**Kick-off memo: electric vacuum glass lifter**

Our buyers are glazing workshops that run lifters under their own overhead cranes and pay for the repairs. They want a battery-powered vacuum lifter for glass and smooth sheet. We plan 300 a year, at a works cost of no more than 900 euros.

**Work**
- Rated load 300 kg. The smallest pane that must take the whole lifter is 1,000 x 750 mm, and the longest is 3 m.
- Panes stand on racks, or lie flat and are raised by one edge. Each must be able to hang with its long or its short side up.
- A bowed pane may slope by 3 degrees where it is gripped, along its long side.
- Smaller pieces are carried at reduced load, with part of the lifter off the glass.
- Crane hooks and shackles measure up to 35 mm across.

**Safety**
- At the vacuum where it warns, the lifter must still hold twice the rated load, as in EN 13155, in every position from flat to upright. Take a friction of 0.5 on wiped glass.
- If the supply fails, it must warn and hold the pane for five minutes.
- No single press may release a pane.

**Limits**
- The racks leave 220 mm in front of a pane.
- Two people lift it off the floor: 40 kg at most.
- Four hours' work on a charge, even if the vacuum source never rests.
- Indoor use. Glass dust and some washing water will be drawn in.
- The customer's own fitter replaces worn parts with hand tools.

**Making**
We have machining, sheet metal, welding, coating, moulding and electronic assembly in house or nearby, and regular suppliers of castings, forgings, extrusions, springs and pneumatic parts.

**Design reasoning**

**What the pane asks of the grip**

1. **Load cases.** The pane weighs 2,943 N. I allow 30 kg for the lifter, so the hook carries 330 x 9.81 = 3,237 N. Upright, friction must carry the pane: 2 x 2,943 / 0.5 = 11.8 kN of suction. Raising a pane from flat loads the cups unevenly, because the hook pulls outside their centres.

2. **Four cups, sealing on 270 mm.** I set the warning at -60 kPa.
   - Two cups sized for shear would seal on 353 mm. With both on one line, they hold only about 1.8 times the load as a pane is raised. Six cups add two pivots, valves and hoses to the cost.
   - With four, a 3 m pane raised by the top eye puts 3,237 x 1.5 / 1.759 = 2,760 N on the hook, 259 mm from the middle. The upper pair takes 2,760 x 429 / 340 - 147 = 3,336 N, or 1,668 N a cup.
   - Twice that at 60 kPa needs a 266 mm circle. I take 270 mm, which gives 3,435 N a cup.
   - Centres at 565 x 340 mm and 300 mm lips cover 865 x 640 mm.

3. **Cups that rock on a bolt.** Upright, each cup carries 736 N at 61 mm from its pivot, or 45 N m. A sprung stem would take this in bending on a sliding fit. An aluminium clevis straddles the beam instead, with a stainless journal in two flanged bushes.
   - Bush pressure is 1,668 / (2 x 16 x 12) = 4.3 MPa in a straight pull. Hanging from the top eye, the 45 N m becomes a couple on the two bushes, 40 mm apart: 1,125 / (16 x 12) = 5.9 MPa. Both act as a pane is raised, which gives about 7 MPa. The flanges take the side load.
   - The clevis floor stops the rock at 4.8 degrees one way and 5.5 the other.

4. **Aluminium cup discs.** Each weighs about 2.1 kg. Steel ones would add 4.0 kg each and take the lifter to about 46 kg, over the limit. Nitrile is moulded round the rim, so a worn cup is changed whole by one bolt and one hose nut.

**Hanging a pane either way**

5. **Two fixed eyes.** A slewing bearing with a tilt arm also turns the pane, but costs more and takes depth. With one eye on a long side and one on a short side, moving the hook turns the pane, but it hangs out of plumb without the arm described below. Each slot is 36 x 50 mm.

6. **Eyes that pass through the tube.** Raising a pane pulls the eye sideways: 2,760 N x 64 mm = 177 N m. Welded to one wall, it would bend that 3 mm wall. An 80 x 10 mm tongue is therefore welded to both walls. Its stress inside the first wall is 2,760 x 65.5 / (80 x 10² / 6) = 136 MPa, in S355.

7. **Frame of 50 x 50 x 3 mm S355 tube.** Hanging by the top eye, the eye beam sees 809 N x (282.5 + 178) mm = 373 N m. Over 6.5 cm³ at the slotted section, that is 57 MPa. Beside the eye I estimate 100 MPa hanging and 145 MPa during raising, still to be tested.

**Keeping hold when the supply fails**

8. **The frame is the vacuum reservoir.** A separate tank costs money and room. The four tubes and two handles, welded airtight and joined by drilled holes, hold about 3.7 litres. Four cups pressed flat hold about 0.3 litres, and the hoses and filter about 0.2. A reservoir at -65 kPa therefore grips at once with 65 x 3.7 / 4.2 = 57 kPa, and the pump then takes it past the warning point. Left unpressed, the cups hold about 1.3 litres, and the alarm sounds for longer.

9. **A latching valve.** A spring-return valve either drops the pane when current stops or draws current as long as the cups are vented. This one has two windings and a magnet that holds its spool with 10 N; a winding gives up to 15 N.

10. **Pump.** A bought 12 V diaphragm pump gives 15 L/min and reaches -80 kPa. The rotor needs 0.025 N m at 3,000 rpm, or 7.9 W, from a 15 W motor with 0.1 N m at its peak. A vacuum switch starts it at -65 kPa and stops it at -72. A check valve guards the reservoir.

11. **Battery, alarm and release.** The pump draws 1.2 A and the controls at most 0.6 A: 7.2 Ah in four hours. I choose 12 V, 9 Ah. The alarm has its own 9 V cell, and pump and controls are fused apart. Release needs two buttons held for 3 s. The board's relays, fuses and timer aren't in the model yet.

**Fitting it in front of the rack**

12. **The box sits inside the frame.** On top, its lid would lie at 206.5 mm. With handles standing 37.5 mm above it, as they now do, the lifter would be 244 mm deep. Sunk between the tubes, the lid lies at 155 mm and the handles end at 192.5 mm. The control strip slopes 27 degrees towards the operator.

13. **Air and wires.** Coiled hoses let the cups rock, and a cock shuts off each cup that overhangs. Air passes a filter with a clear water bowl, unscrewed from below. Five plugs with different pole counts can't be swapped.

**How it is made at 300 a year**

- Frame tubes: sawn, drilled and slotted for the eyes. Eyes: laser-cut 10 mm plate.
- Sleeves, bosses and journals: turned. Bosses are tapped before welding, so no chip enters the reservoir.
- Box: 1.5 mm sheet, laser-cut and folded; no press tools.
- Cup discs: turned from bar. Clevises: sawn from extruded channel and milled. Manifold: sawn bar, drilled and tapped.
- Cup pads: compression moulded, with one mould for all four.
- Bought: pump, valves, filter, fittings, battery, buttons, displays, bushes and screws.

**Order of assembly**

1. Weld sleeves, caps, bosses and eyes into their tubes; weld the frame and handles.
2. Blow the frame out and leak-test it while every seam can be reached.
3. Weld the box, push it up into the frame and weld its laps.
4. Coat the frame, ream the sleeves and press in the bushes.
5. Hang the cups and fit the cocks.
6. Fit the air parts, board and battery, then the wired lid.
7. Set the switches, test the alarm with the main fuse out and proof-load each eye to 600 kg.

**Check against the brief**

| Target | Verdict |
|---|---|
| Twice 300 kg at the warning | Not shown in every position: 2.06 raising from flat; 6,870 / (2,943 x 1.118) = 2.09 at the worst lean, for a pane gripped at its middle. But with a 3 m pane raised to 35 degrees, an upper cup takes about 1,260 N of pull and, if all four share alike, 364 N of shear: 3,435 / (1,260 + 364 / 0.5) = 1.7. Unless the lower cups prove to take more of the shear, the sealing circle must grow to about 290 mm. The margin is thin: friction and the sealing circle are to be tested |
| Pane 1,000 x 750 mm | Met: 865 x 640 mm |
| Long or short side up | Missed: a pane hangs either way by moving the hook, but about 13 degrees out of plumb; not to be released without the arm described below |
| 3 degree bow | Met with the beams laid along the pane's long side, since the cups rock that way only: 4.8 degrees at least. The glass rises 7.4 mm mid-span; the filter bowl has 10 mm |
| Smaller pieces | Cocks fitted; reduced ratings to be tested |
| 35 mm hook | Met: 36 mm slot |
| Warning and five-minute hold | To be tested; from -60 kPa to -35, where the upper cups may start to slip part-way up, 4.2 litres allow a leak of 25 x 4.2 / 101 / 5 = 0.21 L/min |
| No single-press release | Met by the circuit as planned: suction and release, both held for 3 s; the relay board is to be completed and tested |
| 220 mm depth | Met without the arm: 192.5 mm; with it, still to be worked out |
| 40 kg | Met on the 30 kg estimate, which leaves 10 kg for the arm; to be weighed with it |
| Four hours | To be tested: 7.2 Ah drawn from a rated 9 Ah, of which a lead battery gives less at 1.8 A |
| Dust and water | Filter and trap fitted; emptying interval to be tested |
| Repair with hand tools | Met for cups, filter and battery; changing the pump, valve and pressed-in bushes is to be tried |
| 900 euros | Not costed yet: parts and hours are to be added up before release. Fixed eyes, the frame as reservoir and a single circuit serve it |

**Trade-offs I accept**

- All cups share one vacuum circuit. Building sites need a second circuit or a second hold.
- The lid has no gasket, so the lifter must stay out of the rain.

**Still to be designed: the arm for upright lifts**

The eyes lie in the frame's plane, 61 mm off the glass. A pane hangs about 13 degrees out of plumb, its lower edge towards the operator, and must be steadied by hand. Leaving a rack, it could strike the operator's legs, so before release I must add a stiff, removable arm for upright lifts: with the hook 700 mm above the middle, the lean falls to atan(61 / 700) = 5 degrees. The model still lacks this arm. The arm must fit either eye and fold there when a pane is raised from flat or laid down, or it would overload the upper cups: the hook then pulls across it with up to 3,237 x 1.5 / 2.2 = 2,207 N, against 3,237 x sin 5 = 282 N upright. I have yet to work out:
- a seat that fits both eyes and takes 282 N x (700 - 259) mm = 124 N m;
- the hinge, and a lock that can't be left half shut or open under load;
- the arm's weight, which the 30 kg leaves out, and its room in front of the rack.

design.py (build123d, millimetres) builds the pieces and their assembly, and ends with product, the parts list, where each made piece names the folder of its shop programs. Its other words: bodies: what moves as one, the first standing still; joins: how the copies of a body hold; joints: a tree, each at 0 in the pose drawn; holds_by: the pair that keeps a setting, or hand, or load; stops: copies that meet at the end of a range; cables: drawn only; order: each copy with the way it comes from, and how far; show: about six seconds of the product at work; stands: false if it is held, hung or bolted down; mounted: what a wall, door or bench holds; carries: the load of its use; yearly: how many are made in a year; spec: the ratings, loads, sizes and flows of such a product; drives: what moves each axis; tools: tool points with their payload. Part 1 of 2:

FILE: design.py
"""Battery vacuum glass lifter: four cups, 300 kg. It lies on its cups; the glass would be the plane z = 0."""

import math

from build123d import *


PAYLOAD, OWN_MASS = 300, 30  # kg
STEEL, FRAME_STEEL, SHEET_STEEL = "mild steel S235", "structural steel S355", "steel DC01"
STAINLESS, ALUMINIUM = "stainless steel 304", "aluminium 6061-T6"
YELLOW, HOSE_RED = "#f0b612 paint", "#f0321e plastic"

# Frame: four square tubes, welded airtight, which are also the vacuum reservoir
TUBE, TUBE_R = 50, 5
TUBE_WALL = 3  # at the rated load it sees 100 MPa beside an eye, and 145 as a pane is raised from flat
WELD_LEG = 4.2  # a3 fillets, all round the cross members and the feet of the eyes
FRAME_Z = 65  # middle of the tubes, and of the pivots
BEAM_LENGTH = 630
PITCH_X, PITCH_Y = 565, 340  # between the cups
CROSS_X = 178
CROSS_LENGTH = PITCH_Y - TUBE
AIR_HOLE, VENT_HOLE = 12, 6  # into the cross members and the handles
CAP_T = 3  # butt-welded on and dressed flush
TUBE_LENGTH = BEAM_LENGTH - 2 * CAP_T
SLEEVE_HOLE, BOSS_HOLE, HOLE_PLAY = 28, 28, 0.2
SLEEVE_D, BOSS_D = SLEEVE_HOLE - HOLE_PLAY, BOSS_HOLE - HOLE_PLAY
WELD_CHAMFER, SLEEVE_LEAD = 2, 0.5  # the weld fills the chamfer and is dressed flush
BOSS_LENGTH, BOSS_Y, SWITCH_Y = 17, 105, -68  # tapped before they go in, so that no chip falls into the reservoir
EYE_BASE, EYE_SHOULDER, EYE_R, EYE_T, EYE_CHAMFER = 120, 12, 35, 10, 1
EYE_SLOT_W, EYE_SLOT_L, EYE_SLOT_AT = 36, 50, 39  # takes a hook or shackle up to 35
EYE_CROWN = EYE_SLOT_AT + (EYE_SLOT_L - EYE_SLOT_W) / 2
TONGUE_W = 80  # each eye passes through its tube and is seal-welded to both walls
TONGUE_SLOT, TONGUE_SLOT_R = (TONGUE_W + 2.4, EYE_T + 0.6), 2
HANDLE_D, HANDLE_R, HANDLE_RISE, HANDLE_X = 25, 50, 90, 212
HANDLE_WALL = 2

# Cups: sealing on 270 at -65 kPa, the four hold 5 times the load in a straight pull, and 2.5 times in shear at a friction of 0.5
LIP_R, LIP_EDGE, LIP_LAND = 150, 2, 3
RIM_R, RIM_Z, RIM_FOOT, RIM_ROUND = 133, 26.5, 13, 4
DISC_R, DISC_TOP, CROWN_R, CROWN_FOOT_R = 118, 28, 86, 96
DISC_Z, FLANGE_R, FLANGE_TOP, REBATE_R = 11, 127, 21.5, 1  # the flange that the rubber wraps
SKIN_Z, SKIN_R, TREAD_Z = 7, 122, 4
TREAD_RINGS, TREAD_W, CHANNELS, CHANNEL_W = (24, 48, 90, 110), 14, 6, 6
PORT_Y = -70
PORT_D, PAD_PORT_D = 8, 12
CLEVIS_LENGTH, CHEEK_T, CHEEK_R, CHEEK_SHOULDER = 70, 10, 22, 16
CLEVIS_FLOOR, CLEVIS_FILLET = 9, 1
CHEEK_LEAD, CHEEK_LEAD_ANGLE, PIVOT_LEAD = 1.5, 30, 0.8  # lead-ins for the journal and the bolt
CLEVIS_SCREWS = (44, 26)  # M8, with threadlocker
CLEVIS_HOLE, CLEVIS_SINK = 9, 18  # ISO 10642 M8
CLEVIS_TAP_D, CLEVIS_TAP_DEPTH, CLEVIS_CORE_D, CLEVIS_CORE_DEPTH = 8, 13, 6.8, 15  # blind, so that they can't leak
CHEEK_RAMP = CHEEK_LEAD / math.tan(math.radians(CHEEK_LEAD_ANGLE))
PIVOT_H, PIVOT_HOLE = FRAME_Z - DISC_TOP, 10.2
BUSH_BORE, BUSH_D, BUSH_LENGTH, BUSH_FLANGE_D, BUSH_FLANGE = 16, 18, 12, 24, 1  # ISO 3547
BUSH_GRIP = 0.04  # over the reamed H7 bore, twice its tolerance
JOURNAL_D, JOURNAL_BORE, JOURNAL_LEAD = BUSH_BORE - 0.05, 10.5, 0.5
CLEVIS_GAP = TUBE + 2 * BUSH_FLANGE + 0.5
JOURNAL_LENGTH = CLEVIS_GAP - 0.1  # it slides in; at 25 N m the bolt draws the cheeks onto it
CLEVIS_WIDTH = CLEVIS_GAP + 2 * CHEEK_T
WASHER_T, CLAMP_WASHER_T = 2, 1.6
SCREEN_D, SCREEN_H = 11.6, 5.8  # lies between the step of a port and what is screwed into it
COCK_H, COCK_AXIS_Z, COCK_PLUG_D = 36, 12, 10
COCK_TURNS = (-10, -45, 0, 0)

# A cup rocks until the clevis floor meets the beam: inboard with its own edge, outboard at the beam's end
FLOOR_DROP, OVERHANG = PIVOT_H - CLEVIS_FLOOR, (BEAM_LENGTH - PITCH_X) / 2
ROCK_IN = math.degrees(math.acos(TUBE / 2 / math.hypot(FLOOR_DROP, CLEVIS_LENGTH / 2)) - math.atan2(CLEVIS_LENGTH / 2, FLOOR_DROP))
ROCK_OUT = math.degrees(math.atan2(OVERHANG, TUBE / 2) - math.acos(FLOOR_DROP / math.hypot(TUBE / 2, OVERHANG)))

# Box and lid; heights (_H) count from the underside of the box, levels (_Z) from the glass
SHEET, BEND_R = 1.5, 1.5
FOLD = SHEET + BEND_R
EDGE_BREAK = 0.3  # lid and tray are too large to tumble: their flat blanks are brushed on both faces
BOX_PLAY_Y, SIDE_PLAY = 2, 0.3  # a side: the box between the beams, its side walls in the folded tray
BOX_PLAY_X = math.ceil(WELD_LEG + 1.5 - BOX_PLAY_Y)  # its corners pass the fillets in the corners of the frame by 1.3
BOX_W, BOX_L = 2 * CROSS_X - TUBE - 2 * BOX_PLAY_X, CROSS_LENGTH - 2 * BOX_PLAY_Y
BOX_H, BOX_Z = 116.5, FRAME_Z - TUBE / 2 - SHEET
LAP, LAP_LENGTH = 25, 180  # the floor laps under the cross members and is welded there
FLOOR_Z = BOX_Z + SHEET
KNEE_Y, SLOPE, STRIP = -63, 27, 92  # the control strip falls from the knee of the lid
LID_R = 4
FRONT_H, BACK_H = 73, BOX_H - SHEET
FLANGE, RELIEF, SIDE_STRIP = 16, 1.5, 89
SIDE_Y = BOX_L / 2 - SHEET - SIDE_PLAY
BACK_FLANGE_X = BOX_W / 2 - FLANGE - RELIEF
SCREW_EDGE = 9
SCREW_X, SCREW_BACK = BOX_W / 2 - SCREW_EDGE, BOX_L / 2 - SCREW_EDGE
SCREW_YS, SCREW_DOWNS = (SCREW_BACK, 43, -51), (13, 83)
LID_HOLE, CLINCH_M4, CLINCH_M6, STANDOFF_D = 5, 5.4, 8.7, 4.2
M3_HOLE, M5_HOLE, M6_HOLE = 3.6, 5.8, 7  # coarse, to ISO 273: the coat narrows them
BUTTON_XS, BUTTON_DOWN, BUTTON_HOLE = [-118 + 49 * k for k in range(4)], 54, 22.3  # IEC 60947-5-1; the fourth is the buzzer
BUTTON_TRAVEL, BUTTON_DEPTH = 3, 40
GASKET_T, GASKET_SEAT = 2.5, 2  # under each bezel: free, and as the ring nut draws it down
GAUGE_X, GAUGE_DOWN, GAUGE_CUT = 101, 26, 31
METER_DOWN, METER_CUT = 66, (58.5, 28.5)
FEED_Y, FEED_Z, GROMMET_HOLE = -48, 124, 12
BOSS_WINDOW = 26
FUSE_Y, JACK_Y, SOCKET_Z, SOCKET_HOLE = 120, 90, 108, 12.5  # in the right wall, which faces the sky on neither eye
JACK_FLANGE, JACK_COLLAR = 1.5, 5

# Air: G1/4 ports to ISO 228, made up with thread sealant; polyurethane tube 8 x 5
G14, G14_PITCH, G14_CORE, G14_LENGTH, G14_TAP, PORT_DEPTH = 13.16, 1.337, 11.8, 8, 11, 14
HOSE_D, HOSE_BORE, HOSE_R, COIL_R = 8, 5, 24, 24
FITTING_H, SOCKET = 18, 14
TEE_ARM, TEE_SOCKET = 17, 8
TEE_LEFT, TEE_RIGHT, TEE_TURN = (-198, FEED_Y), (184, -62), -30
VALVE_X, VALVE_SIZE, VALVE_SCREWS, SPOOL_D, SPOOL_TRAVEL = -80, 40, (0, 26), 8, 4
LINE_H = FRAME_Z - FLOOR_Z  # valve, filter and manifold lie at the height of the bosses
FILTER_Y, FILTER_SIZE, FILTER_H, FILTER_SCREWS = 3, 66, 40, 52
BOWL_D, BOWL_WALL, BOWL_THREAD, BOWL_DROP, BOWL_ROOF = 58, 3, 10, 26, 16  # it unscrews from under the box, and traps 25 mL of water on either eye
ELEMENT_D, ELEMENT_LENGTH = 14, 20
ELBOW_H, ELBOW_ARM = FILTER_Y - FILTER_SIZE / 2 - FEED_Y, 20
SWITCH_LENGTH = 36
CHECK_LENGTH = 38
MANIFOLD_X, MANIFOLD = -5, (60, 25, 40)
MANIFOLD_PORTS, MANIFOLD_SCREWS, GALLERY_D = (-7, 17), (-16, 16), 6
M5_CORE, M5_TAP_DEPTH, M5_CORE_DEPTH, GAUGE_TAP_DEPTH, GALLERY_END = 4.2, 9, 12, 6, 20
PUMP_AT, BOBBIN_H = (58, -15), 10
PUMP_FEET = ((-5.3, -23.3), (-5.3, -59.3), (46.2, -23.3), (46.2, -66.1))
PUMP_HEAD, BARB_Y, BARB_Z, BARB_PITCH, BARB_D, BARB_LENGTH = 40, -4.6, 13.75, 12.5, 6.5, 12
BARB_SHORT = 2  # what is pushed on a barb stops this far from the head
PUMP_PLATE, MOTOR_AT, MOTOR_D, MOTOR_FROM, MOTOR_TO = 2.5, (-45.5, 20), 37.5, 29, 86
SHAFT_D, ARMATURE_D, ARMATURE_LENGTH = 3.2, 23, 36

# Battery and relay board
BATTERY, BATTERY_Y = (65, 151, 94), 47
TAB_X, TAB_Y, TAB_H = 22, 62, 6
TRAY_PLAY, TRAY_H, TRAY_PAD = 2, 20, (40, 14, 3)  # foam on each upstand
CLAMP, CLAMP_SCREW_X = (108, 25, 9), 44
PAD, PAD_SQUEEZE = (60, 18, 6), 2  # takes up the 1 mm by which batteries differ
SPACER_D, SPACER_WALL, SPACER_LENGTH = 12, 2.5, SHEET + BATTERY[2] + PAD[2] - PAD_SQUEEZE
BOARD, BOARD_AT, BOARD_HOLES, BOARD_HOLE, BOARD_R = (190, 66, 1.6), (0, -105), (90, 56, 3, 2), 3.2, 2
STANDOFF_H = 8
CELL, CELL_STUD, CELL_STUD_D = (48.5, 26.5, 17.5), 3, 7  # the alarm's back-up: IEC 6LR61, over its studs
HOLDER, HOLDER_AT, HOLDER_WALL, HOLDER_CLIP = (55, 31, 3), (-63.5, 0), 2, (-10.5, -3.5)  # the clips stand between the rivets
HOLDER_TABS, HOLDER_TAB, TAB_SLOT = ((25.5, -6.5), (25.5, 6.4)), (0.4, 1.8), (2.3, 0.7)  # plus, minus
HOLDER_RIVETS, RIVET_HOLE = ((13.2, 11.1), (-0.3, -11.2), (-13.8, 11.1)), 2.3  # they carry the cell, and spare the soldered tabs
RIVET_NECK, RIVET_HEAD_D, RIVET_SEAT = 2.1, 3.6, 2  # the heads lie sunk under the cell
PIN_PITCH, PIN, PIN_HOLE, PIN_H, HEADER_H, LATCH_H, PLUG_H = 3.96, 1.14, 1.7, 10.9, 3.2, 9.4, 14  # JST VH
WIRE_D = 2  # 0.75 mm2
CLIP_BASE, CLIP_R, CLIP_RISE, CLIP_YS, CLIP_Z = 19, 4, 6.5, (45, -15), 102  # hold the loom to the right wall
HEADERS = {  # reference: x, y, poles; no two have the same number of poles, so the plugs can't change places
    "J1": (53, 24, 2), "J2": (74, 24, 4), "J3": (-56, 24, 6), "J4": (-22, -24, 8), "J5": (42, -24, 5)}

ON_BASE, FROM_TOP = (Align.CENTER, Align.CENTER, Align.MIN), (Align.CENTER, Align.CENTER, Align.MAX)
FLIP, TO_PLUS_X, TO_MINUS_X, TO_PLUS_Y = Rot(180, 0, 0), Rot(0, 90, 0), Rot(0, -90, 0), Rot(-90, 0, 0)
PANEL = Pos(0, KNEE_Y, 0) * Rot(SLOPE, 0, 0)  # the face of the control strip, in the lid


def turned(*points, plane=Plane.XZ):
    """A half section from (radius, z) corners."""
    with BuildSketch(plane) as section:
        Polygon(*points, align=None)
    return section.sketch


def hexagon(across_flats, plane=Plane.XY):
    with BuildSketch(plane) as section:
        RegularPolygon(across_flats / 2, 6, major_radius=False)
    return section.sketch


def folded(plane, *corners):
    """The section of a folded sheet from the corners of its outer face; it turns left at each."""
    outer = [Vector(c) for c in corners]
    left = [Vector(0, 0, 1).cross((b - a).normalized()) for a, b in zip(outer, outer[1:])]
    inner = [p + (a + b) * SHEET / (1 + a.dot(b)) for p, a, b in zip(outer, left[:1] + left, left + left[-1:])]
    with BuildSketch(plane) as section:
        Polygon(*outer, *inner[::-1], align=None)
        for points, radius in ((outer, FOLD), (inner, BEND_R)):
            fillet([v for v in section.vertices() if any((Vector(v) - p).length < 1e-6 for p in points[1:-1])], radius)
    return section.sketch


def lean(half_base, shoulder, centre, radius):
    """The angle at which a lug's flank leaves its crown."""
    return math.atan2(shoulder - centre, half_base) + math.acos(radius / math.hypot(half_base, centre - shoulder))


def crowned(half_base, shoulder, centre, radius, plane=Plane.XY):
    """A lug: it rises square to its shoulders, then on tangents to a round crown."""
    angle = lean(half_base, shoulder, centre, radius)
    x, y = radius * math.cos(angle), centre + radius * math.sin(angle)
    side = [(half_base, 0), (half_base, shoulder), (x, y)]
    with BuildSketch(plane) as outline:
        with BuildLine():
            Polyline(*[(-u, v) for u, v in side[::-1]], *side)
            ThreePointArc((x, y), (0, centre + radius), (-x, y))
        make_face()
    return outline.sketch


# ---------------------------------------------------------------- Frame

def tube_section(plane):
    with BuildSketch(plane) as section:
        RectangleRounded(TUBE, TUBE, TUBE_R)
        RectangleRounded(TUBE - 2 * TUBE_WALL, TUBE - 2 * TUBE_WALL, TUBE_R - TUBE_WALL, mode=Mode.SUBTRACT)
    return section.sketch


def make_beam():
    """Its -y wall faces the cross members."""
    with BuildPart() as beam:
        extrude(tube_section(Plane.YZ), TUBE_LENGTH / 2, both=True)
        with Locations(Plane.XZ.offset(TUBE / 2)):
            with GridLocations(PITCH_X, 0, 2, 1):
                Hole(SLEEVE_HOLE / 2)
            with GridLocations(2 * CROSS_X, 0, 2, 1):
                Hole(AIR_HOLE / 2, 2 * TUBE_WALL)
        with Locations(Plane.XY.offset(TUBE / 2)), GridLocations(2 * HANDLE_X, 0, 2, 1):
            Hole(VENT_HOLE / 2, 2 * TUBE_WALL)
    return beam.part


def tongue_slot(plane):
    with BuildSketch(plane) as slot:
        RectangleRounded(*TONGUE_SLOT, TONGUE_SLOT_R)
    return slot.sketch


def make_eye_beam():
    with BuildPart() as beam:
        add(make_beam())
        extrude(tongue_slot(Plane.XZ), TUBE, both=True, mode=Mode.SUBTRACT)
    return beam.part


def make_cross_member():
    """Its +x wall faces the box."""
    with BuildPart() as member:
        extrude(tube_section(Plane.XZ), CROSS_LENGTH / 2, both=True)
        with Locations(Plane.YZ.offset(TUBE / 2)), Locations((BOSS_Y, 0)):
            Hole(BOSS_HOLE / 2, 2 * TUBE_WALL)
    return member.part


def make_eye_cross_member():
    with BuildPart() as member:
        add(make_cross_member())
        with Locations(Plane.YZ.offset(TUBE / 2)), Locations((SWITCH_Y, 0)):
            Hole(BOSS_HOLE / 2, 2 * TUBE_WALL)
        extrude(tongue_slot(Plane.YZ), TUBE, both=True, mode=Mode.SUBTRACT)
    return member.part


def make_end_cap():
    with BuildPart() as cap:
        with BuildSketch():
            RectangleRounded(TUBE, TUBE, TUBE_R)
        extrude(amount=CAP_T)
    return cap.part


def make_pivot_sleeve():
    with BuildPart() as sleeve:
        Cylinder(SLEEVE_D / 2, TUBE, align=ON_BASE)
        chamfer(sleeve.edges().filter_by(GeomType.CIRCLE), WELD_CHAMFER)
        Hole(BUSH_D / 2)
        chamfer(sleeve.edges().filter_by(GeomType.CIRCLE).sort_by(SortBy.RADIUS)[:2], SLEEVE_LEAD)
    return sleeve.part


def make_port_boss():
    with BuildPart() as boss:
        Cylinder(BOSS_D / 2, BOSS_LENGTH, align=FROM_TOP)
        chamfer(boss.edges().sort_by(Axis.Z)[-1], WELD_CHAMFER)
        CounterBoreHole(G14_CORE / 2, G14 / 2, G14_TAP, PORT_DEPTH)
        Hole(PORT_D / 2)
    return boss.part


def eye_outline():
    with BuildSketch() as outline:
        add(crowned(EYE_BASE / 2, EYE_SHOULDER, EYE_CROWN, EYE_R))
        Rectangle(TONGUE_W, TUBE, align=(Align.CENTER, Align.MAX))
        with Locations((0, EYE_SLOT_AT)):
            SlotOverall(EYE_SLOT_L, EYE_SLOT_W, rotation=90, mode=Mode.SUBTRACT)
    return outline.sketch


def make_lifting_eye():
    with BuildPart() as eye:
        extrude(eye_outline(), EYE_T)
        chamfer([e for face in eye.faces().filter_by(Plane.XY) for e in face.inner_wires()[0].edges()], EYE_CHAMFER)
        chamfer(eye.edges().filter_by(Axis.X).group_by(Axis.Y)[0], WELD_CHAMFER)
    return eye.part


def make_handle():
    with BuildPart() as handle:
        with BuildLine(Plane.YZ):
            FilletPolyline((-PITCH_Y / 2, 0), (-PITCH_Y / 2, HANDLE_RISE), (PITCH_Y / 2, HANDLE_RISE), (PITCH_Y / 2, 0), radius=HANDLE_R)
        with BuildSketch(), Locations((0, -PITCH_Y / 2)):
            Circle(HANDLE_D / 2)
            Circle(HANDLE_D / 2 - HANDLE_WALL, mode=Mode.SUBTRACT)
        sweep()
    return handle.part


# ---------------------------------------------------------------- Cups

def disc_section():
    with BuildSketch(Plane.XZ) as section:
        Polygon((0, DISC_Z), (FLANGE_R, DISC_Z), (FLANGE_R, FLANGE_TOP), (DISC_R, FLANGE_TOP), (DISC_R, RIM_Z),
                (CROWN_FOOT_R, RIM_Z), (CROWN_R, DISC_TOP), (0, DISC_TOP), align=None)
        fillet(section.vertices().sort_by_distance((DISC_R, FLANGE_TOP))[0], REBATE_R)
    return section.sketch


def make_cup_disc():
    with BuildPart() as disc:
        revolve(disc_section())
        with Locations((0, 0, DISC_TOP)):
            with GridLocations(*CLEVIS_SCREWS, 2, 2):
                CounterBoreHole(CLEVIS_CORE_D / 2, CLEVIS_TAP_D / 2, CLEVIS_TAP_DEPTH, CLEVIS_CORE_DEPTH)
            with Locations((0, PORT_Y)):
                CounterBoreHole(G14_CORE / 2, G14 / 2, G14_TAP, PORT_DEPTH)
                Hole(PORT_D / 2)
    return disc.part


def make_cup_pad():
    with BuildPart() as pad:
        with BuildSketch(Plane.XZ) as section:
            Polygon((0, SKIN_Z), (SKIN_R, SKIN_Z), (LIP_R - LIP_LAND, 0), (LIP_R, 0), (LIP_R, LIP_EDGE), (RIM_R, RIM_FOOT), (RIM_R, RIM_Z),
                    (DISC_R, RIM_Z), (DISC_R, FLANGE_TOP), (FLANGE_R, FLANGE_TOP), (FLANGE_R, DISC_Z), (0, DISC_Z), align=None)
            fillet(section.vertices().filter_by(lambda v: abs(v.X - RIM_R) < 1e-6), RIM_ROUND)
            fillet(section.vertices().sort_by_distance((DISC_R, FLANGE_TOP))[0], REBATE_R)
        revolve(axis=Axis.Z)
        with BuildSketch(Plane.XY.offset(TREAD_Z)):  # the tread that bears on the glass once the lip lies flat
            for radius in sorted(TREAD_RINGS, reverse=True):
                Circle(radius + TREAD_W / 2)
                Circle(radius - TREAD_W / 2, mode=Mode.SUBTRACT)
            with PolarLocations(SKIN_R / 2, CHANNELS, 90):
                Rectangle(SKIN_R, CHANNEL_W, mode=Mode.SUBTRACT)
        extrude(amount=SKIN_Z - TREAD_Z)
        with Locations((0, PORT_Y)):
            Hole(PAD_PORT_D / 2)
    return pad.part


def cheek_outline(plane=Plane.XY):
    return crowned(CLEVIS_LENGTH / 2, CHEEK_SHOULDER, PIVOT_H, CHEEK_R, plane)


def make_clevis():
    with BuildPart() as clevis:
        extrude(cheek_outline(Plane.XZ), CLEVIS_WIDTH / 2, both=True)
        with BuildSketch(Plane.YZ), Locations((0, CLEVIS_FLOOR + PIVOT_H)):
            RectangleRounded(CLEVIS_GAP, 2 * PIVOT_H, CLEVIS_FILLET)
        extrude(amount=CLEVIS_LENGTH, both=True, mode=Mode.SUBTRACT)
        with BuildSketch(Plane.YZ), Locations((0, PIVOT_H + CHEEK_R - CHEEK_RAMP)):
            Trapezoid(CLEVIS_GAP + 4 * CHEEK_LEAD, 2 * CHEEK_RAMP, 90 - CHEEK_LEAD_ANGLE, rotation=180, align=(Align.CENTER, Align.MAX))
        extrude(amount=CLEVIS_LENGTH, both=True, mode=Mode.SUBTRACT)
        with Locations(*[Plane((0, side * CLEVIS_WIDTH / 2, PIVOT_H), z_dir=(0, side, 0)) for side in (-1, 1)]):
            CounterSinkHole(PIVOT_HOLE / 2, PIVOT_HOLE / 2 + PIVOT_LEAD, 2 * CHEEK_T, 90)
        with Locations((0, 0, CLEVIS_FLOOR)), GridLocations(*CLEVIS_SCREWS, 2, 2):
            CounterSinkHole(CLEVIS_HOLE / 2, CLEVIS_SINK / 2, CLEVIS_FLOOR, 90)
    return clevis.part


def make_bush():
    with BuildPart() as bush:
        tip, radius = BUSH_FLANGE - BUSH_LENGTH, (BUSH_D + BUSH_GRIP) / 2
        revolve(turned((BUSH_BORE / 2, tip), (radius - 0.3, tip), (radius, tip + 0.8), (radius, 0), (BUSH_FLANGE_D / 2, 0),
                       (BUSH_FLANGE_D / 2, BUSH_FLANGE), (BUSH_BORE / 2, BUSH_FLANGE)))
    return bush.part


def make_pivot_journal():
    with BuildPart() as journal:
        Cylinder(JOURNAL_D / 2, JOURNAL_LENGTH, align=ON_BASE)
        chamfer(journal.edges().filter_by(GeomType.CIRCLE), JOURNAL_LEAD)
        Hole(JOURNAL_BORE / 2)
    return journal.part


def make_port_screen():
    # the cage only: the gauze that lines it is left out
    with BuildPart() as screen:
        Cylinder(SCREEN_D / 2, SCREEN_H, align=ON_BASE)
        with Locations((0, 0, SCREEN_H)):
            CounterBoreHole(1, SCREEN_D / 2 - 1, SCREEN_H - 1)
        with PolarLocations(2.8, 6):
            Hole(1)
    return screen.part


def make_cock_body():
    """A mini ball valve with a union nut on top; its spindle points to -y."""
    with BuildPart() as body:
        Cylinder(G14 / 2, G14_LENGTH, align=FROM_TOP)
        extrude(hexagon(18), 23)
        Cylinder(5, COCK_H, align=ON_BASE)
        extrude(hexagon(12, Plane.XY.offset(COCK_H)), -9)
        with Locations((0, 0, COCK_H)):
            CounterBoreHole(HOSE_BORE / 2, HOSE_D / 2, TEE_SOCKET)
        with Locations(Pos(0, 0, COCK_AXIS_Z) * TO_PLUS_Y):
            Cylinder(COCK_PLUG_D / 2 + 0.03, COCK_PLUG_D + 0.06, mode=Mode.SUBTRACT)
            Cylinder(3.03, 10, align=FROM_TOP, mode=Mode.SUBTRACT)
    return body.part


def make_cock_lever():
    with BuildPart() as lever:
        with Locations(TO_PLUS_Y):
            Cylinder(COCK_PLUG_D / 2, COCK_PLUG_D)
            Cylinder(3, 10, align=FROM_TOP)
        with BuildSketch(Plane.XZ.offset(9.2)):
            Circle(7)
        extrude(amount=5)
        with BuildSketch(Plane.XZ.offset(11)):
            SlotOverall(20, 6, rotation=90)
        extrude(amount=13)
        fillet(lever.faces().sort_by(Axis.Y)[0].edges(), 1.5)
        Hole(HOSE_BORE / 2)
    return lever.part


# ---------------------------------------------------------------- Box

def on_strip(down, under=0):
    """(y, z) in the box of a place so far down the control strip and so far under its face."""
    place = (PANEL * Pos(0, -down, -under)).position
    return place.Y, BOX_H + place.Z


def on_pump(x, y, z=0):
    return (Pos(*PUMP_AT, FLOOR_Z + BOBBIN_H) * Rot(0, 0, 90) * Pos(x, y, z)).position


STANDOFFS = [(BOARD_AT[0] + p.position.X, BOARD_AT[1] + p.position.Y) for p in GridLocations(*BOARD_HOLES)]
BOBBINS = [tuple(on_pump(*foot))[:2] for foot in PUMP_FEET]
CLAMP_SCREWS = [(side * CLAMP_SCREW_X, BATTERY_Y) for side in (-1, 1)]
VALVE_HOLES = [(side * VALVE_SCREWS[1] / 2, side * VALVE_SCREWS[1] / 2) for side in (-1, 1)]
FILTER_HOLES = [(side * FILTER_SCREWS / 2, -side * FILTER_SCREWS / 2) for side in (-1, 1)]
FLOOR_SCREWS = [*[(VALVE_X + x, BOSS_Y + y) for x, y in VALVE_HOLES], *[(VALVE_X + x, FILTER_Y + y) for x, y in FILTER_HOLES],
                *[(MANIFOLD_X + x, FEED_Y) for x in MANIFOLD_SCREWS]]
FLOOR_HOLES = {STANDOFF_D: STANDOFFS, M3_HOLE: BOBBINS, CLINCH_M6: CLAMP_SCREWS, M5_HOLE: FLOOR_SCREWS, BOWL_D + 2: [(VALVE_X, FILTER_Y)]}
SIDE_HOLES = [(BOSS_WINDOW, BOSS_Y, FRAME_Z), (GROMMET_HOLE, FEED_Y, FEED_Z)]  # diameter, y, height above the glass
LEFT_HOLES = [*SIDE_HOLES, (BOSS_WINDOW, SWITCH_Y, FRAME_Z)]
RIGHT_HOLES = [*SIDE_HOLES, (SOCKET_HOLE, FUSE_Y, SOCKET_Z), (SOCKET_HOLE, JACK_Y, SOCKET_Z)]
WEB_H = BACK_H - FOLD  # where the flanges start to bend
WEB_KNEE = (SHEET + FOLD) * math.tan(math.radians(SLOPE / 2))
TOP_FLANGE_Y, STRIP_FLANGE_DOWN = KNEE_Y + WEB_KNEE + RELIEF, WEB_KNEE + RELIEF
LID_SCREWS = [(0, SCREW_BACK), *[(side * SCREW_X, y) for side in (-1, 1) for y in SCREW_YS]]
STRIP_SCREWS = [(side * SCREW_X, -down) for side in (-1, 1) for down in SCREW_DOWNS]


def cut_edges(sheet):
    """Where the faces of a sheet that is folded along x meet its cut rim."""
    bends = [e for face in sheet.faces().filter_by(GeomType.CYLINDER) for e in face.edges().filter_by(Axis.X)]
    return [e for e in sheet.edges() if e not in bends and abs(e.length - SHEET) > 1e-6]


def make_box_tray():
    """Front wall, floor and back wall."""
    half = BOX_L / 2
    with BuildPart() as tray:
        extrude(folded(Plane.YZ, (-half, FRONT_H), (-half, 0), (half, 0), (half, BACK_H)), BOX_W / 2, both=True)
        Box(BOX_W + 2 * LAP, LAP_LENGTH, SHEET, align=ON_BASE)
        fillet(tray.edges().filter_by(Axis.Z).filter_by(lambda e: abs(e.center().X) > BOX_W / 2 + 1), FOLD)
        chamfer(cut_edges(tray), EDGE_BREAK)
        with Locations((0, half, WEB_H - RELIEF)):
            Box(2 * (BACK_FLANGE_X + RELIEF), FLANGE, FLANGE, align=ON_BASE, mode=Mode.SUBTRACT)
        extrude(folded(Plane.YZ, (half, WEB_H - RELIEF), (half, BACK_H), (half - FLANGE, BACK_H)), BACK_FLANGE_X, both=True)
        for d, places in FLOOR_HOLES.items():
            with Locations(*places):
                Hole(d / 2, FOLD)
        with Locations((0, SCREW_BACK, BACK_H)):
            Hole(CLINCH_M4 / 2, FOLD)
    return tray.part


def side_web(holes, plane=Plane.XY):
    """The flat of a side wall, up to where its two flanges begin."""
    web = SHEET + FOLD
    front = on_strip(SIDE_STRIP, web)
    with BuildSketch(plane) as outline:
        Polygon((-SIDE_Y, SHEET), (SIDE_Y, SHEET), (SIDE_Y, WEB_H), (TOP_FLANGE_Y, WEB_H), (TOP_FLANGE_Y, WEB_H - RELIEF),
                on_strip(STRIP_FLANGE_DOWN, web + RELIEF), on_strip(STRIP_FLANGE_DOWN, web), front, (-SIDE_Y, front[1] - FOLD), align=None)
        fillet(outline.vertices().group_by(Axis.Y)[0], BEND_R)
        for d, y, z in holes:
            with Locations((y, z - BOX_Z)):
                Circle(d / 2, mode=Mode.SUBTRACT)
    return outline.sketch


def side_wall(holes):
    flange = (FLANGE, -SHEET), (0, -SHEET), (0, -SHEET - FOLD - 1)
    top, strip = Pos(0, 0, BOX_H), Pos(0, 0, BOX_H) * PANEL
    with BuildPart() as side:
        extrude(side_web(holes, Plane.YZ), SHEET, dir=(1, 0, 0))
        extrude(top * folded(Plane.XZ.offset(-SIDE_Y), *flange), SIDE_Y - TOP_FLANGE_Y, dir=(0, -1, 0))
        extrude(strip * folded(Plane.XZ.offset(STRIP_FLANGE_DOWN), *flange), SIDE_STRIP - STRIP_FLANGE_DOWN, dir=-Plane(strip).y_dir)
        with Locations(*[top * Pos(SCREW_EDGE, y) for y in SCREW_YS], *[strip * Pos(SCREW_EDGE, -down) for down in SCREW_DOWNS]):
            Hole(CLINCH_M4 / 2, 2 * FOLD)
    return side.part


def make_box_side_left():
    return side_wall(LEFT_HOLES)


def make_box_side_right():
    with BuildPart() as side:
        add(side_wall(RIGHT_HOLES))
        mirror(about=Plane.YZ, mode=Mode.REPLACE)
    return side.part


def strip_cutouts():
    with BuildSketch() as cutouts:
        with Locations(*STRIP_SCREWS):
            Circle(LID_HOLE / 2)
        with Locations(*[(x, -BUTTON_DOWN) for x in BUTTON_XS]):
            Circle(BUTTON_HOLE / 2)
        with Locations((GAUGE_X, -GAUGE_DOWN)):
            Rectangle(GAUGE_CUT, GAUGE_CUT)
        with Locations((GAUGE_X, -METER_DOWN)):
            Rectangle(*METER_CUT)
    return cutouts.sketch


def make_lid():
    low_y, low_z = on_strip(STRIP)
    with BuildPart() as lid:
        extrude(folded(Plane.YZ, (BOX_L / 2, 0), (KNEE_Y, 0), (low_y, low_z - BOX_H)), BOX_W / 2, both=True)
        fillet(lid.edges().filter_by(GeomType.LINE).filter_by(lambda e: abs(e.length - SHEET) < 1e-6), LID_R)
        chamfer(cut_edges(lid), EDGE_BREAK)
        with Locations(*LID_SCREWS):
            Hole(LID_HOLE / 2, FOLD)
        extrude(PANEL * strip_cutouts(), FOLD, both=True, mode=Mode.SUBTRACT)
    return lid.part


TRAY_X, TRAY_Y = (size / 2 + TRAY_PLAY + SHEET for size in BATTERY[:2])


def make_battery_tray():
    with BuildPart() as tray:
        for plane, half, along in ((Plane.XZ, TRAY_X, TRAY_Y), (Plane.YZ, TRAY_Y, TRAY_X)):
            extrude(folded(plane, (-half, TRAY_H), (-half, 0), (half, 0), (half, TRAY_H)), along - FOLD - RELIEF, both=True)
    return tray.part


def make_battery_clamp():
    length, width, height = CLAMP
    with BuildPart() as clamp:
        extrude(folded(Plane.YZ, (-width / 2, height), (-width / 2, 0), (width / 2, 0), (width / 2, height)), length / 2, both=True)
        with GridLocations(2 * CLAMP_SCREW_X, 0, 2, 1):
            Hole(M6_HOLE / 2)
    return clamp.part


def make_clamp_spacer():
    with BuildPart() as spacer:
        Cylinder(SPACER_D / 2, SPACER_LENGTH, align=ON_BASE)
        Hole(SPACER_D / 2 - SPACER_WALL)
    return spacer.part


def foam_pad(length, width, thickness):
    with BuildPart() as pad:
        with BuildSketch():
            RectangleRounded(length, width, 2)
        extrude(amount=thickness)
    return pad.part


def make_battery_pad():
    return foam_pad(*PAD)


def make_tray_pad():
    return foam_pad(*TRAY_PAD)


def make_battery():
    with BuildPart() as battery:
        Box(*BATTERY, align=ON_BASE)
        fillet(battery.edges(), 2)
        with Locations((0, TAB_Y, BATTERY[2])), GridLocations(2 * TAB_X, 0, 2, 1):
            Box(6.3, 0.8, TAB_H, align=ON_BASE)
    return battery.part


def make_relay_board():
    with BuildPart() as board:
        with BuildSketch():
            RectangleRounded(*BOARD[:2], BOARD_R)
            with GridLocations(*BOARD_HOLES):
                Circle(BOARD_HOLE / 2, mode=Mode.SUBTRACT)
            for x, y, poles in HEADERS.values():
                with Locations((x, y)), GridLocations(PIN_PITCH, 0, poles, 1):
                    Circle(PIN_HOLE / 2, mode=Mode.SUBTRACT)
            with Locations(HOLDER_AT):
                with Locations(*HOLDER_RIVETS):
                    Circle(RIVET_HOLE / 2, mode=Mode.SUBTRACT)
                with Locations(*HOLDER_TABS):
                    SlotOverall(*TAB_SLOT, rotation=90, mode=Mode.SUBTRACT)
        extrude(amount=BOARD[2])
    return board.part


def make_holder_contact():
    """From a stud of the cell down through the board."""
    height = HOLDER[2] + CELL[2] / 2
    with BuildPart() as contact:
        with Locations((0, 0, height)):
            Box(*HOLDER_TAB, height + BOARD[2] + 1.5, align=FROM_TOP)
        with Locations(Pos(HOLDER_TAB[0] / 2, 0, height) * TO_MINUS_X):
            Cylinder(CELL_STUD_D / 2, HOLDER_TABS[0][0] + (HOLDER_TAB[0] - CELL[0]) / 2, align=ON_BASE)
    return contact.part


def make_cell_holder():
    """A floor, two end walls and two clips that close over the cell; its contacts are at the +x end."""
    length, width, floor = HOLDER
    inner, top = width / 2 - HOLDER_WALL, floor + CELL[2]
    with BuildPart() as holder:
        Box(length, CELL[1] - 2 * HOLDER_WALL, top, align=ON_BASE)
        Box(CELL[0], width, top, align=ON_BASE, mode=Mode.SUBTRACT)
        chamfer(holder.edges().filter_by(Axis.Y).group_by(Axis.Z)[-1], 1)
        Box(*HOLDER, align=ON_BASE)
        with BuildSketch(Plane.YZ.offset(HOLDER_CLIP[0])):
            Polygon((inner, 0), (width / 2, 0), (width / 2, top + 1.5), (inner, top + 1.5), (inner - 0.8, top), (inner, top), align=None)
            mirror(about=Plane.YZ)
        extrude(amount=HOLDER_CLIP[1] - HOLDER_CLIP[0])
        with Locations(*HOLDER_TABS):
            add(make_holder_contact(), mode=Mode.SUBTRACT)
        with Locations((0, 0, floor)), Locations(*HOLDER_RIVETS):
            Cylinder(RIVET_HEAD_D / 2 + 0.2, floor - RIVET_SEAT, align=FROM_TOP, mode=Mode.SUBTRACT)
            Hole(RIVET_HOLE / 2, floor)
    return holder.part


def make_holder_rivet():
    """Its shank fills the hole of the holder, and its split barb springs out under the board."""
    neck, shank, head, grip = RIVET_NECK / 2, RIVET_HOLE / 2, RIVET_HEAD_D / 2, RIVET_SEAT + BOARD[2]
    with BuildPart() as rivet:
        revolve(turned((0, -grip - 2), (neck - 0.4, -grip - 2), (neck + 0.4, -grip), (neck, -grip), (shank, -RIVET_SEAT), (shank, 0), (head, 0), (head, 0.8), (0, 0.8)))
        with Locations((0, 0, -0.5)):
            Box(0.8, RIVET_HEAD_D, grip + 2, align=FROM_TOP, mode=Mode.SUBTRACT)
    return rivet.part


def make_alarm_cell():
    length, width, height = CELL
    with BuildPart() as cell:
        with BuildSketch(Plane.YZ.offset(-length / 2)):
            RectangleRounded(width, height, 0.5)
        extrude(amount=length - CELL_STUD)
        with BuildSketch(Plane.YZ.offset(length / 2)), Locations(*[(y, 0) for _, y in HOLDER_TABS]):
            Circle(CELL_STUD_D / 2)
        extrude(amount=-CELL_STUD)
    return cell.part


def header(poles):
    """JST VH header: wafer, pins, and the barbed wall that keys and latches the plug."""
    with BuildPart() as part:
        with Locations((0, -1.4)):
            Box(poles * PIN_PITCH, 6.8, HEADER_H, align=ON_BASE)
        extrude(turned((2, 0), (3.2, 0), (3.2, 7.5), (3.7, 7.5), (3.2, LATCH_H), (2, LATCH_H), plane=Plane.YZ), poles * PIN_PITCH / 2 - 1.2, both=True)
        with Locations((0, 0, PIN_H)), GridLocations(PIN_PITCH, 0, poles, 1):
            Box(PIN, PIN, PIN_H + BOARD[2] + 1.5, align=FROM_TOP)
    return part.part


def plug(poles):
    with BuildPart() as part:
        with Locations((0, -1.4, HEADER_H)):
            Box(poles * PIN_PITCH, 6.8, PLUG_H - HEADER_H, align=ON_BASE)
        with GridLocations(PIN_PITCH, 0, poles, 1):
            Box(PIN, PIN, PIN_H, align=ON_BASE, mode=Mode.SUBTRACT)
        extrude(turned((2, PLUG_H), (2, PLUG_H - 1), (3.8, PLUG_H - 1), (3.8, 7.5), (3.2, 7.5), (3.9, 5.5), (4.6, 5.5), (4.6, PLUG_H), plane=Plane.YZ), 1.7, both=True)
    return part.part


def make_wire_clip():
    """A self-adhesive mount with its tie drawn round the loom."""
    with BuildPart() as clip:
        Box(CLIP_BASE, CLIP_BASE, 1.5, align=ON_BASE)
        with BuildSketch(Plane.XZ), Locations((0, CLIP_RISE)):
            Circle(CLIP_RISE - 1)
            Circle(CLIP_R, mode=Mode.SUBTRACT)
        extrude(amount=2, both=True)
    return clip.part


def make_header_2():
    return header(2)


def make_header_4():
    return header(4)


def make_header_5():
    return header(5)


def make_header_6():
    return header(6)


def make_header_8():
    return header(8)


def make_plug_2():
    return plug(2)


def make_plug_4():
    return plug(4)


def make_plug_5():
    return plug(5)


def make_plug_6():
    return plug(6)


def make_plug_8():
    return plug(8)


# ---------------------------------------------------------------- Controls; z = 0 is the face of the panel

TERMINAL_X = 5


def make_button_body():
    with BuildPart() as body:
        revolve(turned((0, 4 - BUTTON_DEPTH), (10, 4 - BUTTON_DEPTH), (10, -14), (11, -14), (11, GASKET_SEAT), (14.5, GASKET_SEAT), (14.5, 9.5), (13, 11.5), (11.2, 11.5),
                       (11.2, 6 - BUTTON_TRAVEL), (4.05, 6 - BUTTON_TRAVEL), (4.05, -8), (6, -8), (6, -10 - BUTTON_TRAVEL), (0, -10 - BUTTON_TRAVEL)))
        with Locations((0, 0, -BUTTON_DEPTH)), GridLocations(2 * TERMINAL_X, 0, 2, 1):
            Box(0.8, 4.8, 4, align=ON_BASE)
    return body.part


def make_button_cap():
    with BuildPart() as cap:
        revolve(turned((0, -10), (5.8, -10), (5.8, -8), (4, -8), (4, 6), (11, 6), (11, 11), (0, 11)))
        fillet(cap.edges().sort_by(Axis.Z)[-1], 1)
    return cap.part


def make_button_gasket():
    return ring((11, 0), (15, 0), (15, GASKET_T), (11, GASKET_T))


def make_ring_nut():
    with BuildPart() as nut:
        Cylinder(14, 6, align=FROM_TOP)
        Hole(11)
        with PolarLocations(14.5, 8):
            Hole(1.5)
    return nut.part


def make_buzzer_lamp():
    with BuildPart() as buzzer:
        revolve(turned((0, 4 - BUTTON_DEPTH), (10, 4 - BUTTON_DEPTH), (10, -14), (11, -14), (11, 0), (14.5, 0), (14.5, 14), (0, 14)))
        fillet(buzzer.edges().sort_by(Axis.Z)[-1], 3)
        with Locations((0, 0, 14)):
            Hole(1.5, 3)
            with PolarLocations(6.5, 4, 45):
                Box(1.6, 7, 4, mode=Mode.SUBTRACT)
        with Locations((0, 0, -BUTTON_DEPTH)), GridLocations(2 * TERMINAL_X, 0, 2, 1):
            Box(0.8, 4.8, 4, align=ON_BASE)
    return buzzer.part


def snap_tabs(half_width):
    """Two barbs that spring out under the lid."""
    with BuildSketch(Plane.XZ) as tabs:
        Polygon((half_width - 1, -SHEET), (half_width - 1, -8), (half_width - 0.3, -8), (half_width + 0.6, -SHEET), align=None)
        mirror(about=Plane.YZ)
    return tabs.sketch


GAUGE_DEPTH, GAUGE_FACE, GAUGE_WINDOW, GAUGE_WINDOW_Y = 25, 4, (25, 15), 3
METER_DEPTH, METER_FACE, METER_WINDOW, METER_WINDOW_Y = 13, 2.5, (42, 13), 1


def display(window, sunk):
    """A display's glass, with a rim that lies behind the bezel."""
    with BuildPart() as glass:
        with Locations((0, 0, -sunk)):
            Box(*window, 1 - sunk, align=FROM_TOP)
        with Locations((0, 0, -1)):
            Box(window[0] + 2, window[1] + 2, 1, align=FROM_TOP)
    return glass.part


def make_pressure_switch():
    with BuildPart() as switch:
        with BuildSketch():
            RectangleRounded(35, 35, 1.5)
        extrude(amount=GAUGE_FACE)
        chamfer(switch.edges().group_by(Axis.Z)[-1], 1)
        Box(GAUGE_CUT - 0.4, GAUGE_CUT - 0.4, GAUGE_DEPTH, align=FROM_TOP)
        extrude(snap_tabs(GAUGE_CUT / 2), 5, both=True)
        add(Pos(0, GAUGE_WINDOW_Y, GAUGE_FACE) * display(GAUGE_WINDOW, 0), mode=Mode.SUBTRACT)
        with BuildSketch(Plane.XY.offset(GAUGE_FACE)), Locations((0, -10.5)), GridLocations(9, 0, 3, 1):
            RectangleRounded(7, 4, 1)
        extrude(amount=1)
        with Locations((0, 0, -GAUGE_DEPTH)):
            Cylinder(5, 10, align=FROM_TOP)
            with Locations((0, -10)):
                Box(12, 5, 4, align=FROM_TOP)
        with Locations((0, 0, -GAUGE_DEPTH - 10)):
            Hole(2, 8)
    return switch.part


def make_pressure_display():
    return display(GAUGE_WINDOW, 0.4)


def make_battery_meter():
    with BuildPart() as meter:
        with BuildSketch():
            RectangleRounded(61.5, 33.5, 2)
        extrude(amount=METER_FACE)
        chamfer(meter.edges().group_by(Axis.Z)[-1], 0.8)
        Box(METER_CUT[0] - 0.4, METER_CUT[1] - 0.4, METER_DEPTH, align=FROM_TOP)
        extrude(snap_tabs(METER_CUT[0] / 2), 5, both=True)
        add(Pos(0, METER_WINDOW_Y, METER_FACE) * display(METER_WINDOW, 0), mode=Mode.SUBTRACT)
        with Locations((-14, -10.5, METER_FACE), (0, -10.5, METER_FACE)):
            Cylinder(2, 0.6, align=ON_BASE)
        with Locations((0, 0, -METER_DEPTH)), GridLocations(2 * TERMINAL_X, 0, 2, 1):
            Box(0.8, 2.8, 4, align=FROM_TOP)
    return meter.part


def make_meter_display():
    return display(METER_WINDOW, 0.4)


def make_fuse_holder():
    with BuildPart() as holder:
        revolve(turned((0, -24), (5.3, -24), (5.3, -10), (6, -10), (6, 0), (7.5, 0), (7.5, 2), (5, 2), (5, 2.5), (0, 2.5)))
        with Locations((0, 0, 2.5)):
            Box(7, 1.2, 3, mode=Mode.SUBTRACT)
        with Locations((0, 0, -24)), GridLocations(6, 0, 2, 1):
            Box(0.8, 2.8, 4, align=FROM_TOP)
    return holder.part


def make_charging_socket():
    """GX12: its key takes the lifter's own charger, one way round."""
    top = JACK_FLANGE + JACK_COLLAR
    with BuildPart() as socket:
        revolve(turned((0, -8), (6, -8), (6, 0), (7.5, 0), (7.5, JACK_FLANGE), (6, JACK_FLANGE), (6, top), (4.7, top), (4.7, -2), (0, -2)))
        with Locations((0, 4.5, -2)):
            Box(1.5, 1.4, top + 2, align=ON_BASE)
        with Locations((0, 0, -12)), GridLocations(4, 0, 2, 1):
            Cylinder(0.6, 16, align=ON_BASE)
    return socket.part


def make_socket_cap():
    with BuildPart() as cap:
        Cylinder(7.5, JACK_COLLAR + 0.5, align=ON_BASE)
        Hole(6, JACK_COLLAR - 0.5)
        with PolarLocations(7.8, 12):
            Hole(0.7)
    return cap.part


# ---------------------------------------------------------------- Air

def push_in(length):
    """G1/4 male below z = 0, a socket for 8 mm tube above."""
    with BuildPart() as fitting:
        revolve(turned((0, -G14_LENGTH), (G14 / 2, -G14_LENGTH), (G14 / 2, 0), (7, 0), (7, length - 3), (5, length - 3), (5, length - 1.5),
                       (6.5, length - 1.5), (6.5, length), (0, length)))
        extrude(hexagon(17), 6)
        with Locations((0, 0, length)):
            CounterBoreHole(HOSE_BORE / 2, HOSE_D / 2, SOCKET)
    return fitting.part


def make_fitting():
    return push_in(FITTING_H)


def make_check_valve():
    # it passes air from the reservoir to the pump only; its poppet is left out
    return push_in(CHECK_LENGTH)


def make_elbow():
    """Its swivel socket points to +x."""
    mouth = Plane((ELBOW_ARM, 0, ELBOW_H), z_dir=(1, 0, 0))
    with BuildPart() as elbow:
        Cylinder(G14 / 2, G14_LENGTH, align=FROM_TOP)
        extrude(hexagon(17), 6)
        Cylinder(6, ELBOW_H, align=ON_BASE)
        with Locations(mouth):
            Cylinder(7, ELBOW_ARM + 7, align=FROM_TOP)
            CounterBoreHole(HOSE_BORE / 2, HOSE_D / 2, SOCKET, ELBOW_ARM + 3)
        with Locations((0, 0, ELBOW_H)):
            Cylinder(2, ELBOW_H + G14_LENGTH, align=FROM_TOP, mode=Mode.SUBTRACT)
    return elbow.part


def make_reservoir_switch():
    # its diaphragm and snap contact are left out
    with BuildPart() as switch:
        revolve(turned((1.5, -G14_LENGTH), (G14 / 2, -G14_LENGTH), (G14 / 2, 0), (9, 0), (9, SWITCH_LENGTH), (0, SWITCH_LENGTH), (0, 4), (1.5, 4)))
        extrude(hexagon(19), 20)
        with Locations((0, 0, SWITCH_LENGTH)), GridLocations(2 * TERMINAL_X, 0, 2, 1):
            Box(0.8, 6.3, TAB_H, align=ON_BASE)
    return switch.part


def make_gauge_fitting():
    with BuildPart() as fitting:
        revolve(turned((1, -4), (2.5, -4), (2.5, 0), (4, 0), (4, 14), (2, 14), (2, 3), (1, 3)))
        extrude(hexagon(9), 3)
        Hole(1)
    return fitting.part


def make_tee():
    """The run lies along y, the branch points to +x."""
    mouths = [Plane((0, TEE_ARM, 0), z_dir=(0, 1, 0)), Plane((0, -TEE_ARM, 0), z_dir=(0, -1, 0)), Plane((TEE_ARM, 0, 0), z_dir=(1, 0, 0))]
    with BuildPart() as tee:
        Box(11, 11, 11)
        chamfer(tee.edges(), 1)
        for mouth in mouths:
            extrude(hexagon(12, mouth), -9)
            with Locations(mouth):
                Cylinder(4.5, TEE_ARM, align=FROM_TOP)
        with Locations(*mouths):
            CounterBoreHole(HOSE_BORE / 2, HOSE_D / 2, TEE_SOCKET, TEE_ARM + HOSE_BORE / 2)
    return tee.part

def make_grommet():
    with BuildPart() as grommet:
        revolve(turned((HOSE_D / 2, -SHEET - 2), (GROMMET_HOLE / 2, -SHEET - 2), (7, -SHEET), (GROMMET_HOLE / 2, -SHEET), (GROMMET_HOLE / 2, 0), (8, 0), (8, 2), (HOSE_D / 2, 2)))
    return grommet.part


def make_manifold():
    """One gallery: the filter at its -x end, the two feeds on top."""
    length, width, height = MANIFOLD
    with BuildPart() as manifold:
        Box(length, width, height, align=ON_BASE)
        with Locations(Plane((-length / 2, 0, LINE_H), z_dir=(-1, 0, 0))):
            CounterBoreHole(G14_CORE / 2, G14 / 2, G14_TAP, PORT_DEPTH)
            Hole(GALLERY_D / 2, length / 2 + GALLERY_END)
        with Locations(*[(x, 0, height) for x in MANIFOLD_PORTS]):
            CounterBoreHole(G14_CORE / 2, G14 / 2, G14_TAP, height - LINE_H)
        with Locations(*[Plane((x, 0, 0), z_dir=(0, 0, -1)) for x in MANIFOLD_SCREWS]):
            CounterBoreHole(M5_CORE / 2, 2.5, M5_TAP_DEPTH, M5_CORE_DEPTH)
    return manifold.part


VALVE_PORTS = [Plane((x * VALVE_SIZE / 2, y * VALVE_SIZE / 2, LINE_H), z_dir=(x, y, 0)) for x, y in ((-1, 0), (0, -1), (1, 0))]  # reservoir, cups, vent
COIL_H, WINDING_HS = 48, (14, 38)  # the lower winding grips, the upper one vents


def make_valve_body():
    with BuildPart() as body:
        Box(VALVE_SIZE, VALVE_SIZE, VALVE_SIZE, align=ON_BASE)
        chamfer(body.edges().filter_by(Axis.Z), 2)
        for step, port in enumerate(VALVE_PORTS, -1):
            with Locations(port):
                Hole(G14 / 2, G14_TAP)
            with Locations(Pos(0, 0, step * SPOOL_TRAVEL) * Plane(port.origin, (0, 0, 1), port.z_dir).location):
                Box(2, 6, VALVE_SIZE / 2, align=FROM_TOP, mode=Mode.SUBTRACT)
        with Locations((0, 0, VALVE_SIZE)):
            Hole(SPOOL_D / 2 + 0.03, VALVE_SIZE - 10)
        with Locations(*VALVE_HOLES):
            Hole(2.5, M5_TAP_DEPTH)
    return body.part


def make_valve_coil():
    with BuildPart() as coil:
        Box(30, 30, COIL_H, align=ON_BASE)
        fillet(coil.edges().filter_by(Axis.Z), 4)
        extrude(hexagon(13, Plane.XY.offset(COIL_H)), 5)
        Hole(SPOOL_D / 2 + 0.03, 10 + SPOOL_TRAVEL)
        with Locations(*[(0, -17, height) for height in WINDING_HS]), GridLocations(2 * TERMINAL_X, 0, 2, 1):
            Box(0.8, 6, 6.3)
    return coil.part


def make_valve_spool():
    """Down, its waist joins cups and reservoir; up, cups and vent. A magnet keeps it at either end with 10 N, 70 times its weight, without current."""
    low, high, r = LINE_H - SPOOL_TRAVEL - 1, LINE_H + 1, SPOOL_D / 2
    with BuildPart() as spool:
        revolve(turned((0, 10), (r, 10), (r, low), (1.5, low), (1.5, high), (r, high), (r, VALVE_SIZE + 10), (0, VALVE_SIZE + 10)))
    return spool.part


def make_vent_silencer():
    with BuildPart() as silencer:
        revolve(turned((0, -G14_LENGTH), (G14 / 2, -G14_LENGTH), (G14 / 2, 0), (7, 0), (7, 4), (5, 14), (0, 14)))
        extrude(hexagon(15), 4)
        Hole(3, 11)
        with Locations((0, 0, 8)):
            Box(16, 1.5, 5, mode=Mode.SUBTRACT)
            Box(1.5, 16, 5, mode=Mode.SUBTRACT)
    return silencer.part


FILTER_PORTS = [Plane((0, side * FILTER_SIZE / 2, LINE_H), x_dir=(1, 0, 0), z_dir=(0, side, 0)) for side in (-1, 1)]  # from the cups, to the valve


def make_filter():
    """The head: air drops into the bowl and rises through the element; the gauge port on top lies on the clean side."""
    drop_y = G14_TAP + GALLERY_D / 2 + 1 - FILTER_SIZE / 2
    with BuildPart() as head:
        Box(FILTER_SIZE, FILTER_SIZE, FILTER_H, align=ON_BASE)
        fillet(head.edges().filter_by(Axis.Z), 6)
        with Locations(FLIP):
            CounterBoreHole(BOWL_D / 2 - BOWL_WALL, BOWL_D / 2, BOWL_THREAD, BOWL_ROOF)
        for port, y in zip(FILTER_PORTS, (drop_y, 0)):
            with Locations(port):
                CounterBoreHole(HOSE_BORE / 2, G14 / 2, G14_TAP, abs(port.origin.Y - y))
            with Locations((0, y)):
                Hole(GALLERY_D / 2, LINE_H + GALLERY_D / 2)
        with Locations((0, 0, FILTER_H)):
            CounterBoreHole(1, 2.5, GAUGE_TAP_DEPTH, FILTER_H - LINE_H)
        with Locations(*FILTER_HOLES):
            Hole(2.5, M5_TAP_DEPTH)
    return head.part


def make_filter_element():
    """A sintered thimble, 40 microns, that hangs from the roof of the bowl."""
    with BuildPart() as element:
        Cylinder(ELEMENT_D / 2, ELEMENT_LENGTH, align=FROM_TOP)
        Hole(ELEMENT_D / 2 - 2, ELEMENT_LENGTH - 2)
        with Locations((0, 0, -ELEMENT_LENGTH / 2)), PolarLocations(ELEMENT_D / 2 - 1, 8):
            Box(4, 1, ELEMENT_LENGTH - 6, mode=Mode.SUBTRACT)
    return element.part


def make_filter_bowl():
    # the seal on its rim is left out
    with BuildPart() as bowl:
        with Locations((0, 0, BOWL_THREAD)):
            Cylinder(BOWL_D / 2, BOWL_THREAD + BOWL_DROP, align=FROM_TOP)
            fillet(bowl.edges().sort_by(Axis.Z)[0], BOWL_WALL)
            Hole(BOWL_D / 2 - BOWL_WALL, BOWL_THREAD + BOWL_DROP - BOWL_WALL)
    return bowl.part


def make_pump_head():
    """Head, crank case and mounting plate of the diaphragm pump."""
    barbs = [Plane((PUMP_HEAD, BARB_Y, BARB_Z + k * BARB_PITCH), z_dir=(1, 0, 0)) for k in (0, 1)]
    with BuildPart() as head:
        with BuildSketch():
            Polygon((0, 0), (0, -65), (MOTOR_FROM, -65), (MOTOR_FROM, -26), (PUMP_HEAD, -26), (PUMP_HEAD, 0), align=None)
        extrude(amount=PUMP_HEAD)
        with BuildSketch() as plate:
            Polygon((-9.3, -17), (-9.3, -28), (0, -28), (0, -53.5), (-9.3, -53.5), (-9.3, -65), (41, -65), (41, -72), (52, -72), (52, -17), align=None)
            fillet(plate.vertices(), 2)
            with Locations(*PUMP_FEET):
                Circle(M3_HOLE / 2, mode=Mode.SUBTRACT)
        extrude(amount=PUMP_PLATE)
        with Locations(Plane((MOTOR_FROM, *MOTOR_AT), z_dir=(1, 0, 0))):
            Cylinder(MOTOR_D / 2, MOTOR_TO, align=ON_BASE, mode=Mode.SUBTRACT)
        with Locations(*barbs):
            Cylinder(BARB_D / 2, BARB_LENGTH, align=ON_BASE)
            Hole(1.75, PUMP_HEAD / 2)
        with Locations((PUMP_HEAD / 2, BARB_Y, PUMP_HEAD / 2)):
            Box(24, 4, 24, mode=Mode.SUBTRACT)
        with Locations(Pos(PUMP_HEAD / 2, 0, PUMP_HEAD / 2) * TO_PLUS_Y):  # the cover's ribs, and its four screws
            with GridLocations(0, 4, 1, 6):
                Box(30, 2, 0.8, align=FROM_TOP, mode=Mode.SUBTRACT)
            with GridLocations(32, 32, 2, 2):
                Hole(3.2, 2)
                Cylinder(2.7, 2, align=FROM_TOP)
                Box(3, 0.7, 2, mode=Mode.SUBTRACT)
                Box(0.7, 3, 2, mode=Mode.SUBTRACT)
    return head.part


def make_pump_motor():
    length = MOTOR_TO - MOTOR_FROM
    with BuildPart() as motor:
        Cylinder(MOTOR_D / 2, length, align=ON_BASE)
        Cylinder(6.5, length + 4, align=ON_BASE)
        with Locations((0, 0, length)), GridLocations(28, 0, 2, 1):
            Box(0.6, 3, 6, align=ON_BASE)
        Hole(SHAFT_D / 2 + 0.02)
        with Locations((0, 0, length / 2)):
            Cylinder(ARMATURE_D / 2 + 0.4, ARMATURE_LENGTH + 1, mode=Mode.SUBTRACT)
        with BuildSketch(*[Plane((side * MOTOR_D / 2, 0, length - 13), x_dir=(0, 1, 0), z_dir=(side, 0, 0)) for side in (-1, 1)]):  # cooling slots
            SlotOverall(16, 6)
        extrude(amount=-4, mode=Mode.SUBTRACT)
    return motor.part


def make_pump_rotor():
    length = MOTOR_TO - MOTOR_FROM
    with BuildPart() as rotor:
        with Locations((0, 0, 0.5)):
            Cylinder(SHAFT_D / 2, length + 4.5, align=ON_BASE)
        with Locations((0, 0, length / 2)):
            Cylinder(ARMATURE_D / 2, ARMATURE_LENGTH)
    return rotor.part


def make_pump_silencer():
    with BuildPart() as silencer:
        revolve(turned((BARB_D / 2, 0), (5.5, 0), (5.5, 30), (0, 30), (0, 28), (BARB_D / 2, 28)))
        with Locations((0, 0, 21)):
            Box(12, 1.5, 10, mode=Mode.SUBTRACT)
            Box(1.5, 12, 10, mode=Mode.SUBTRACT)
    return silencer.part


def make_bobbin():
    """Rubber mount: M3 female below, whose screw takes threadlocker, and M3 stud above."""
    with BuildPart() as bobbin:
        revolve(turned((1.5, 0), (5, 0), (5, BOBBIN_H), (1.5, BOBBIN_H), (1.5, BOBBIN_H + 7), (0, BOBBIN_H + 7), (0, 5.5), (1.5, 5.5)))
    return bobbin.part
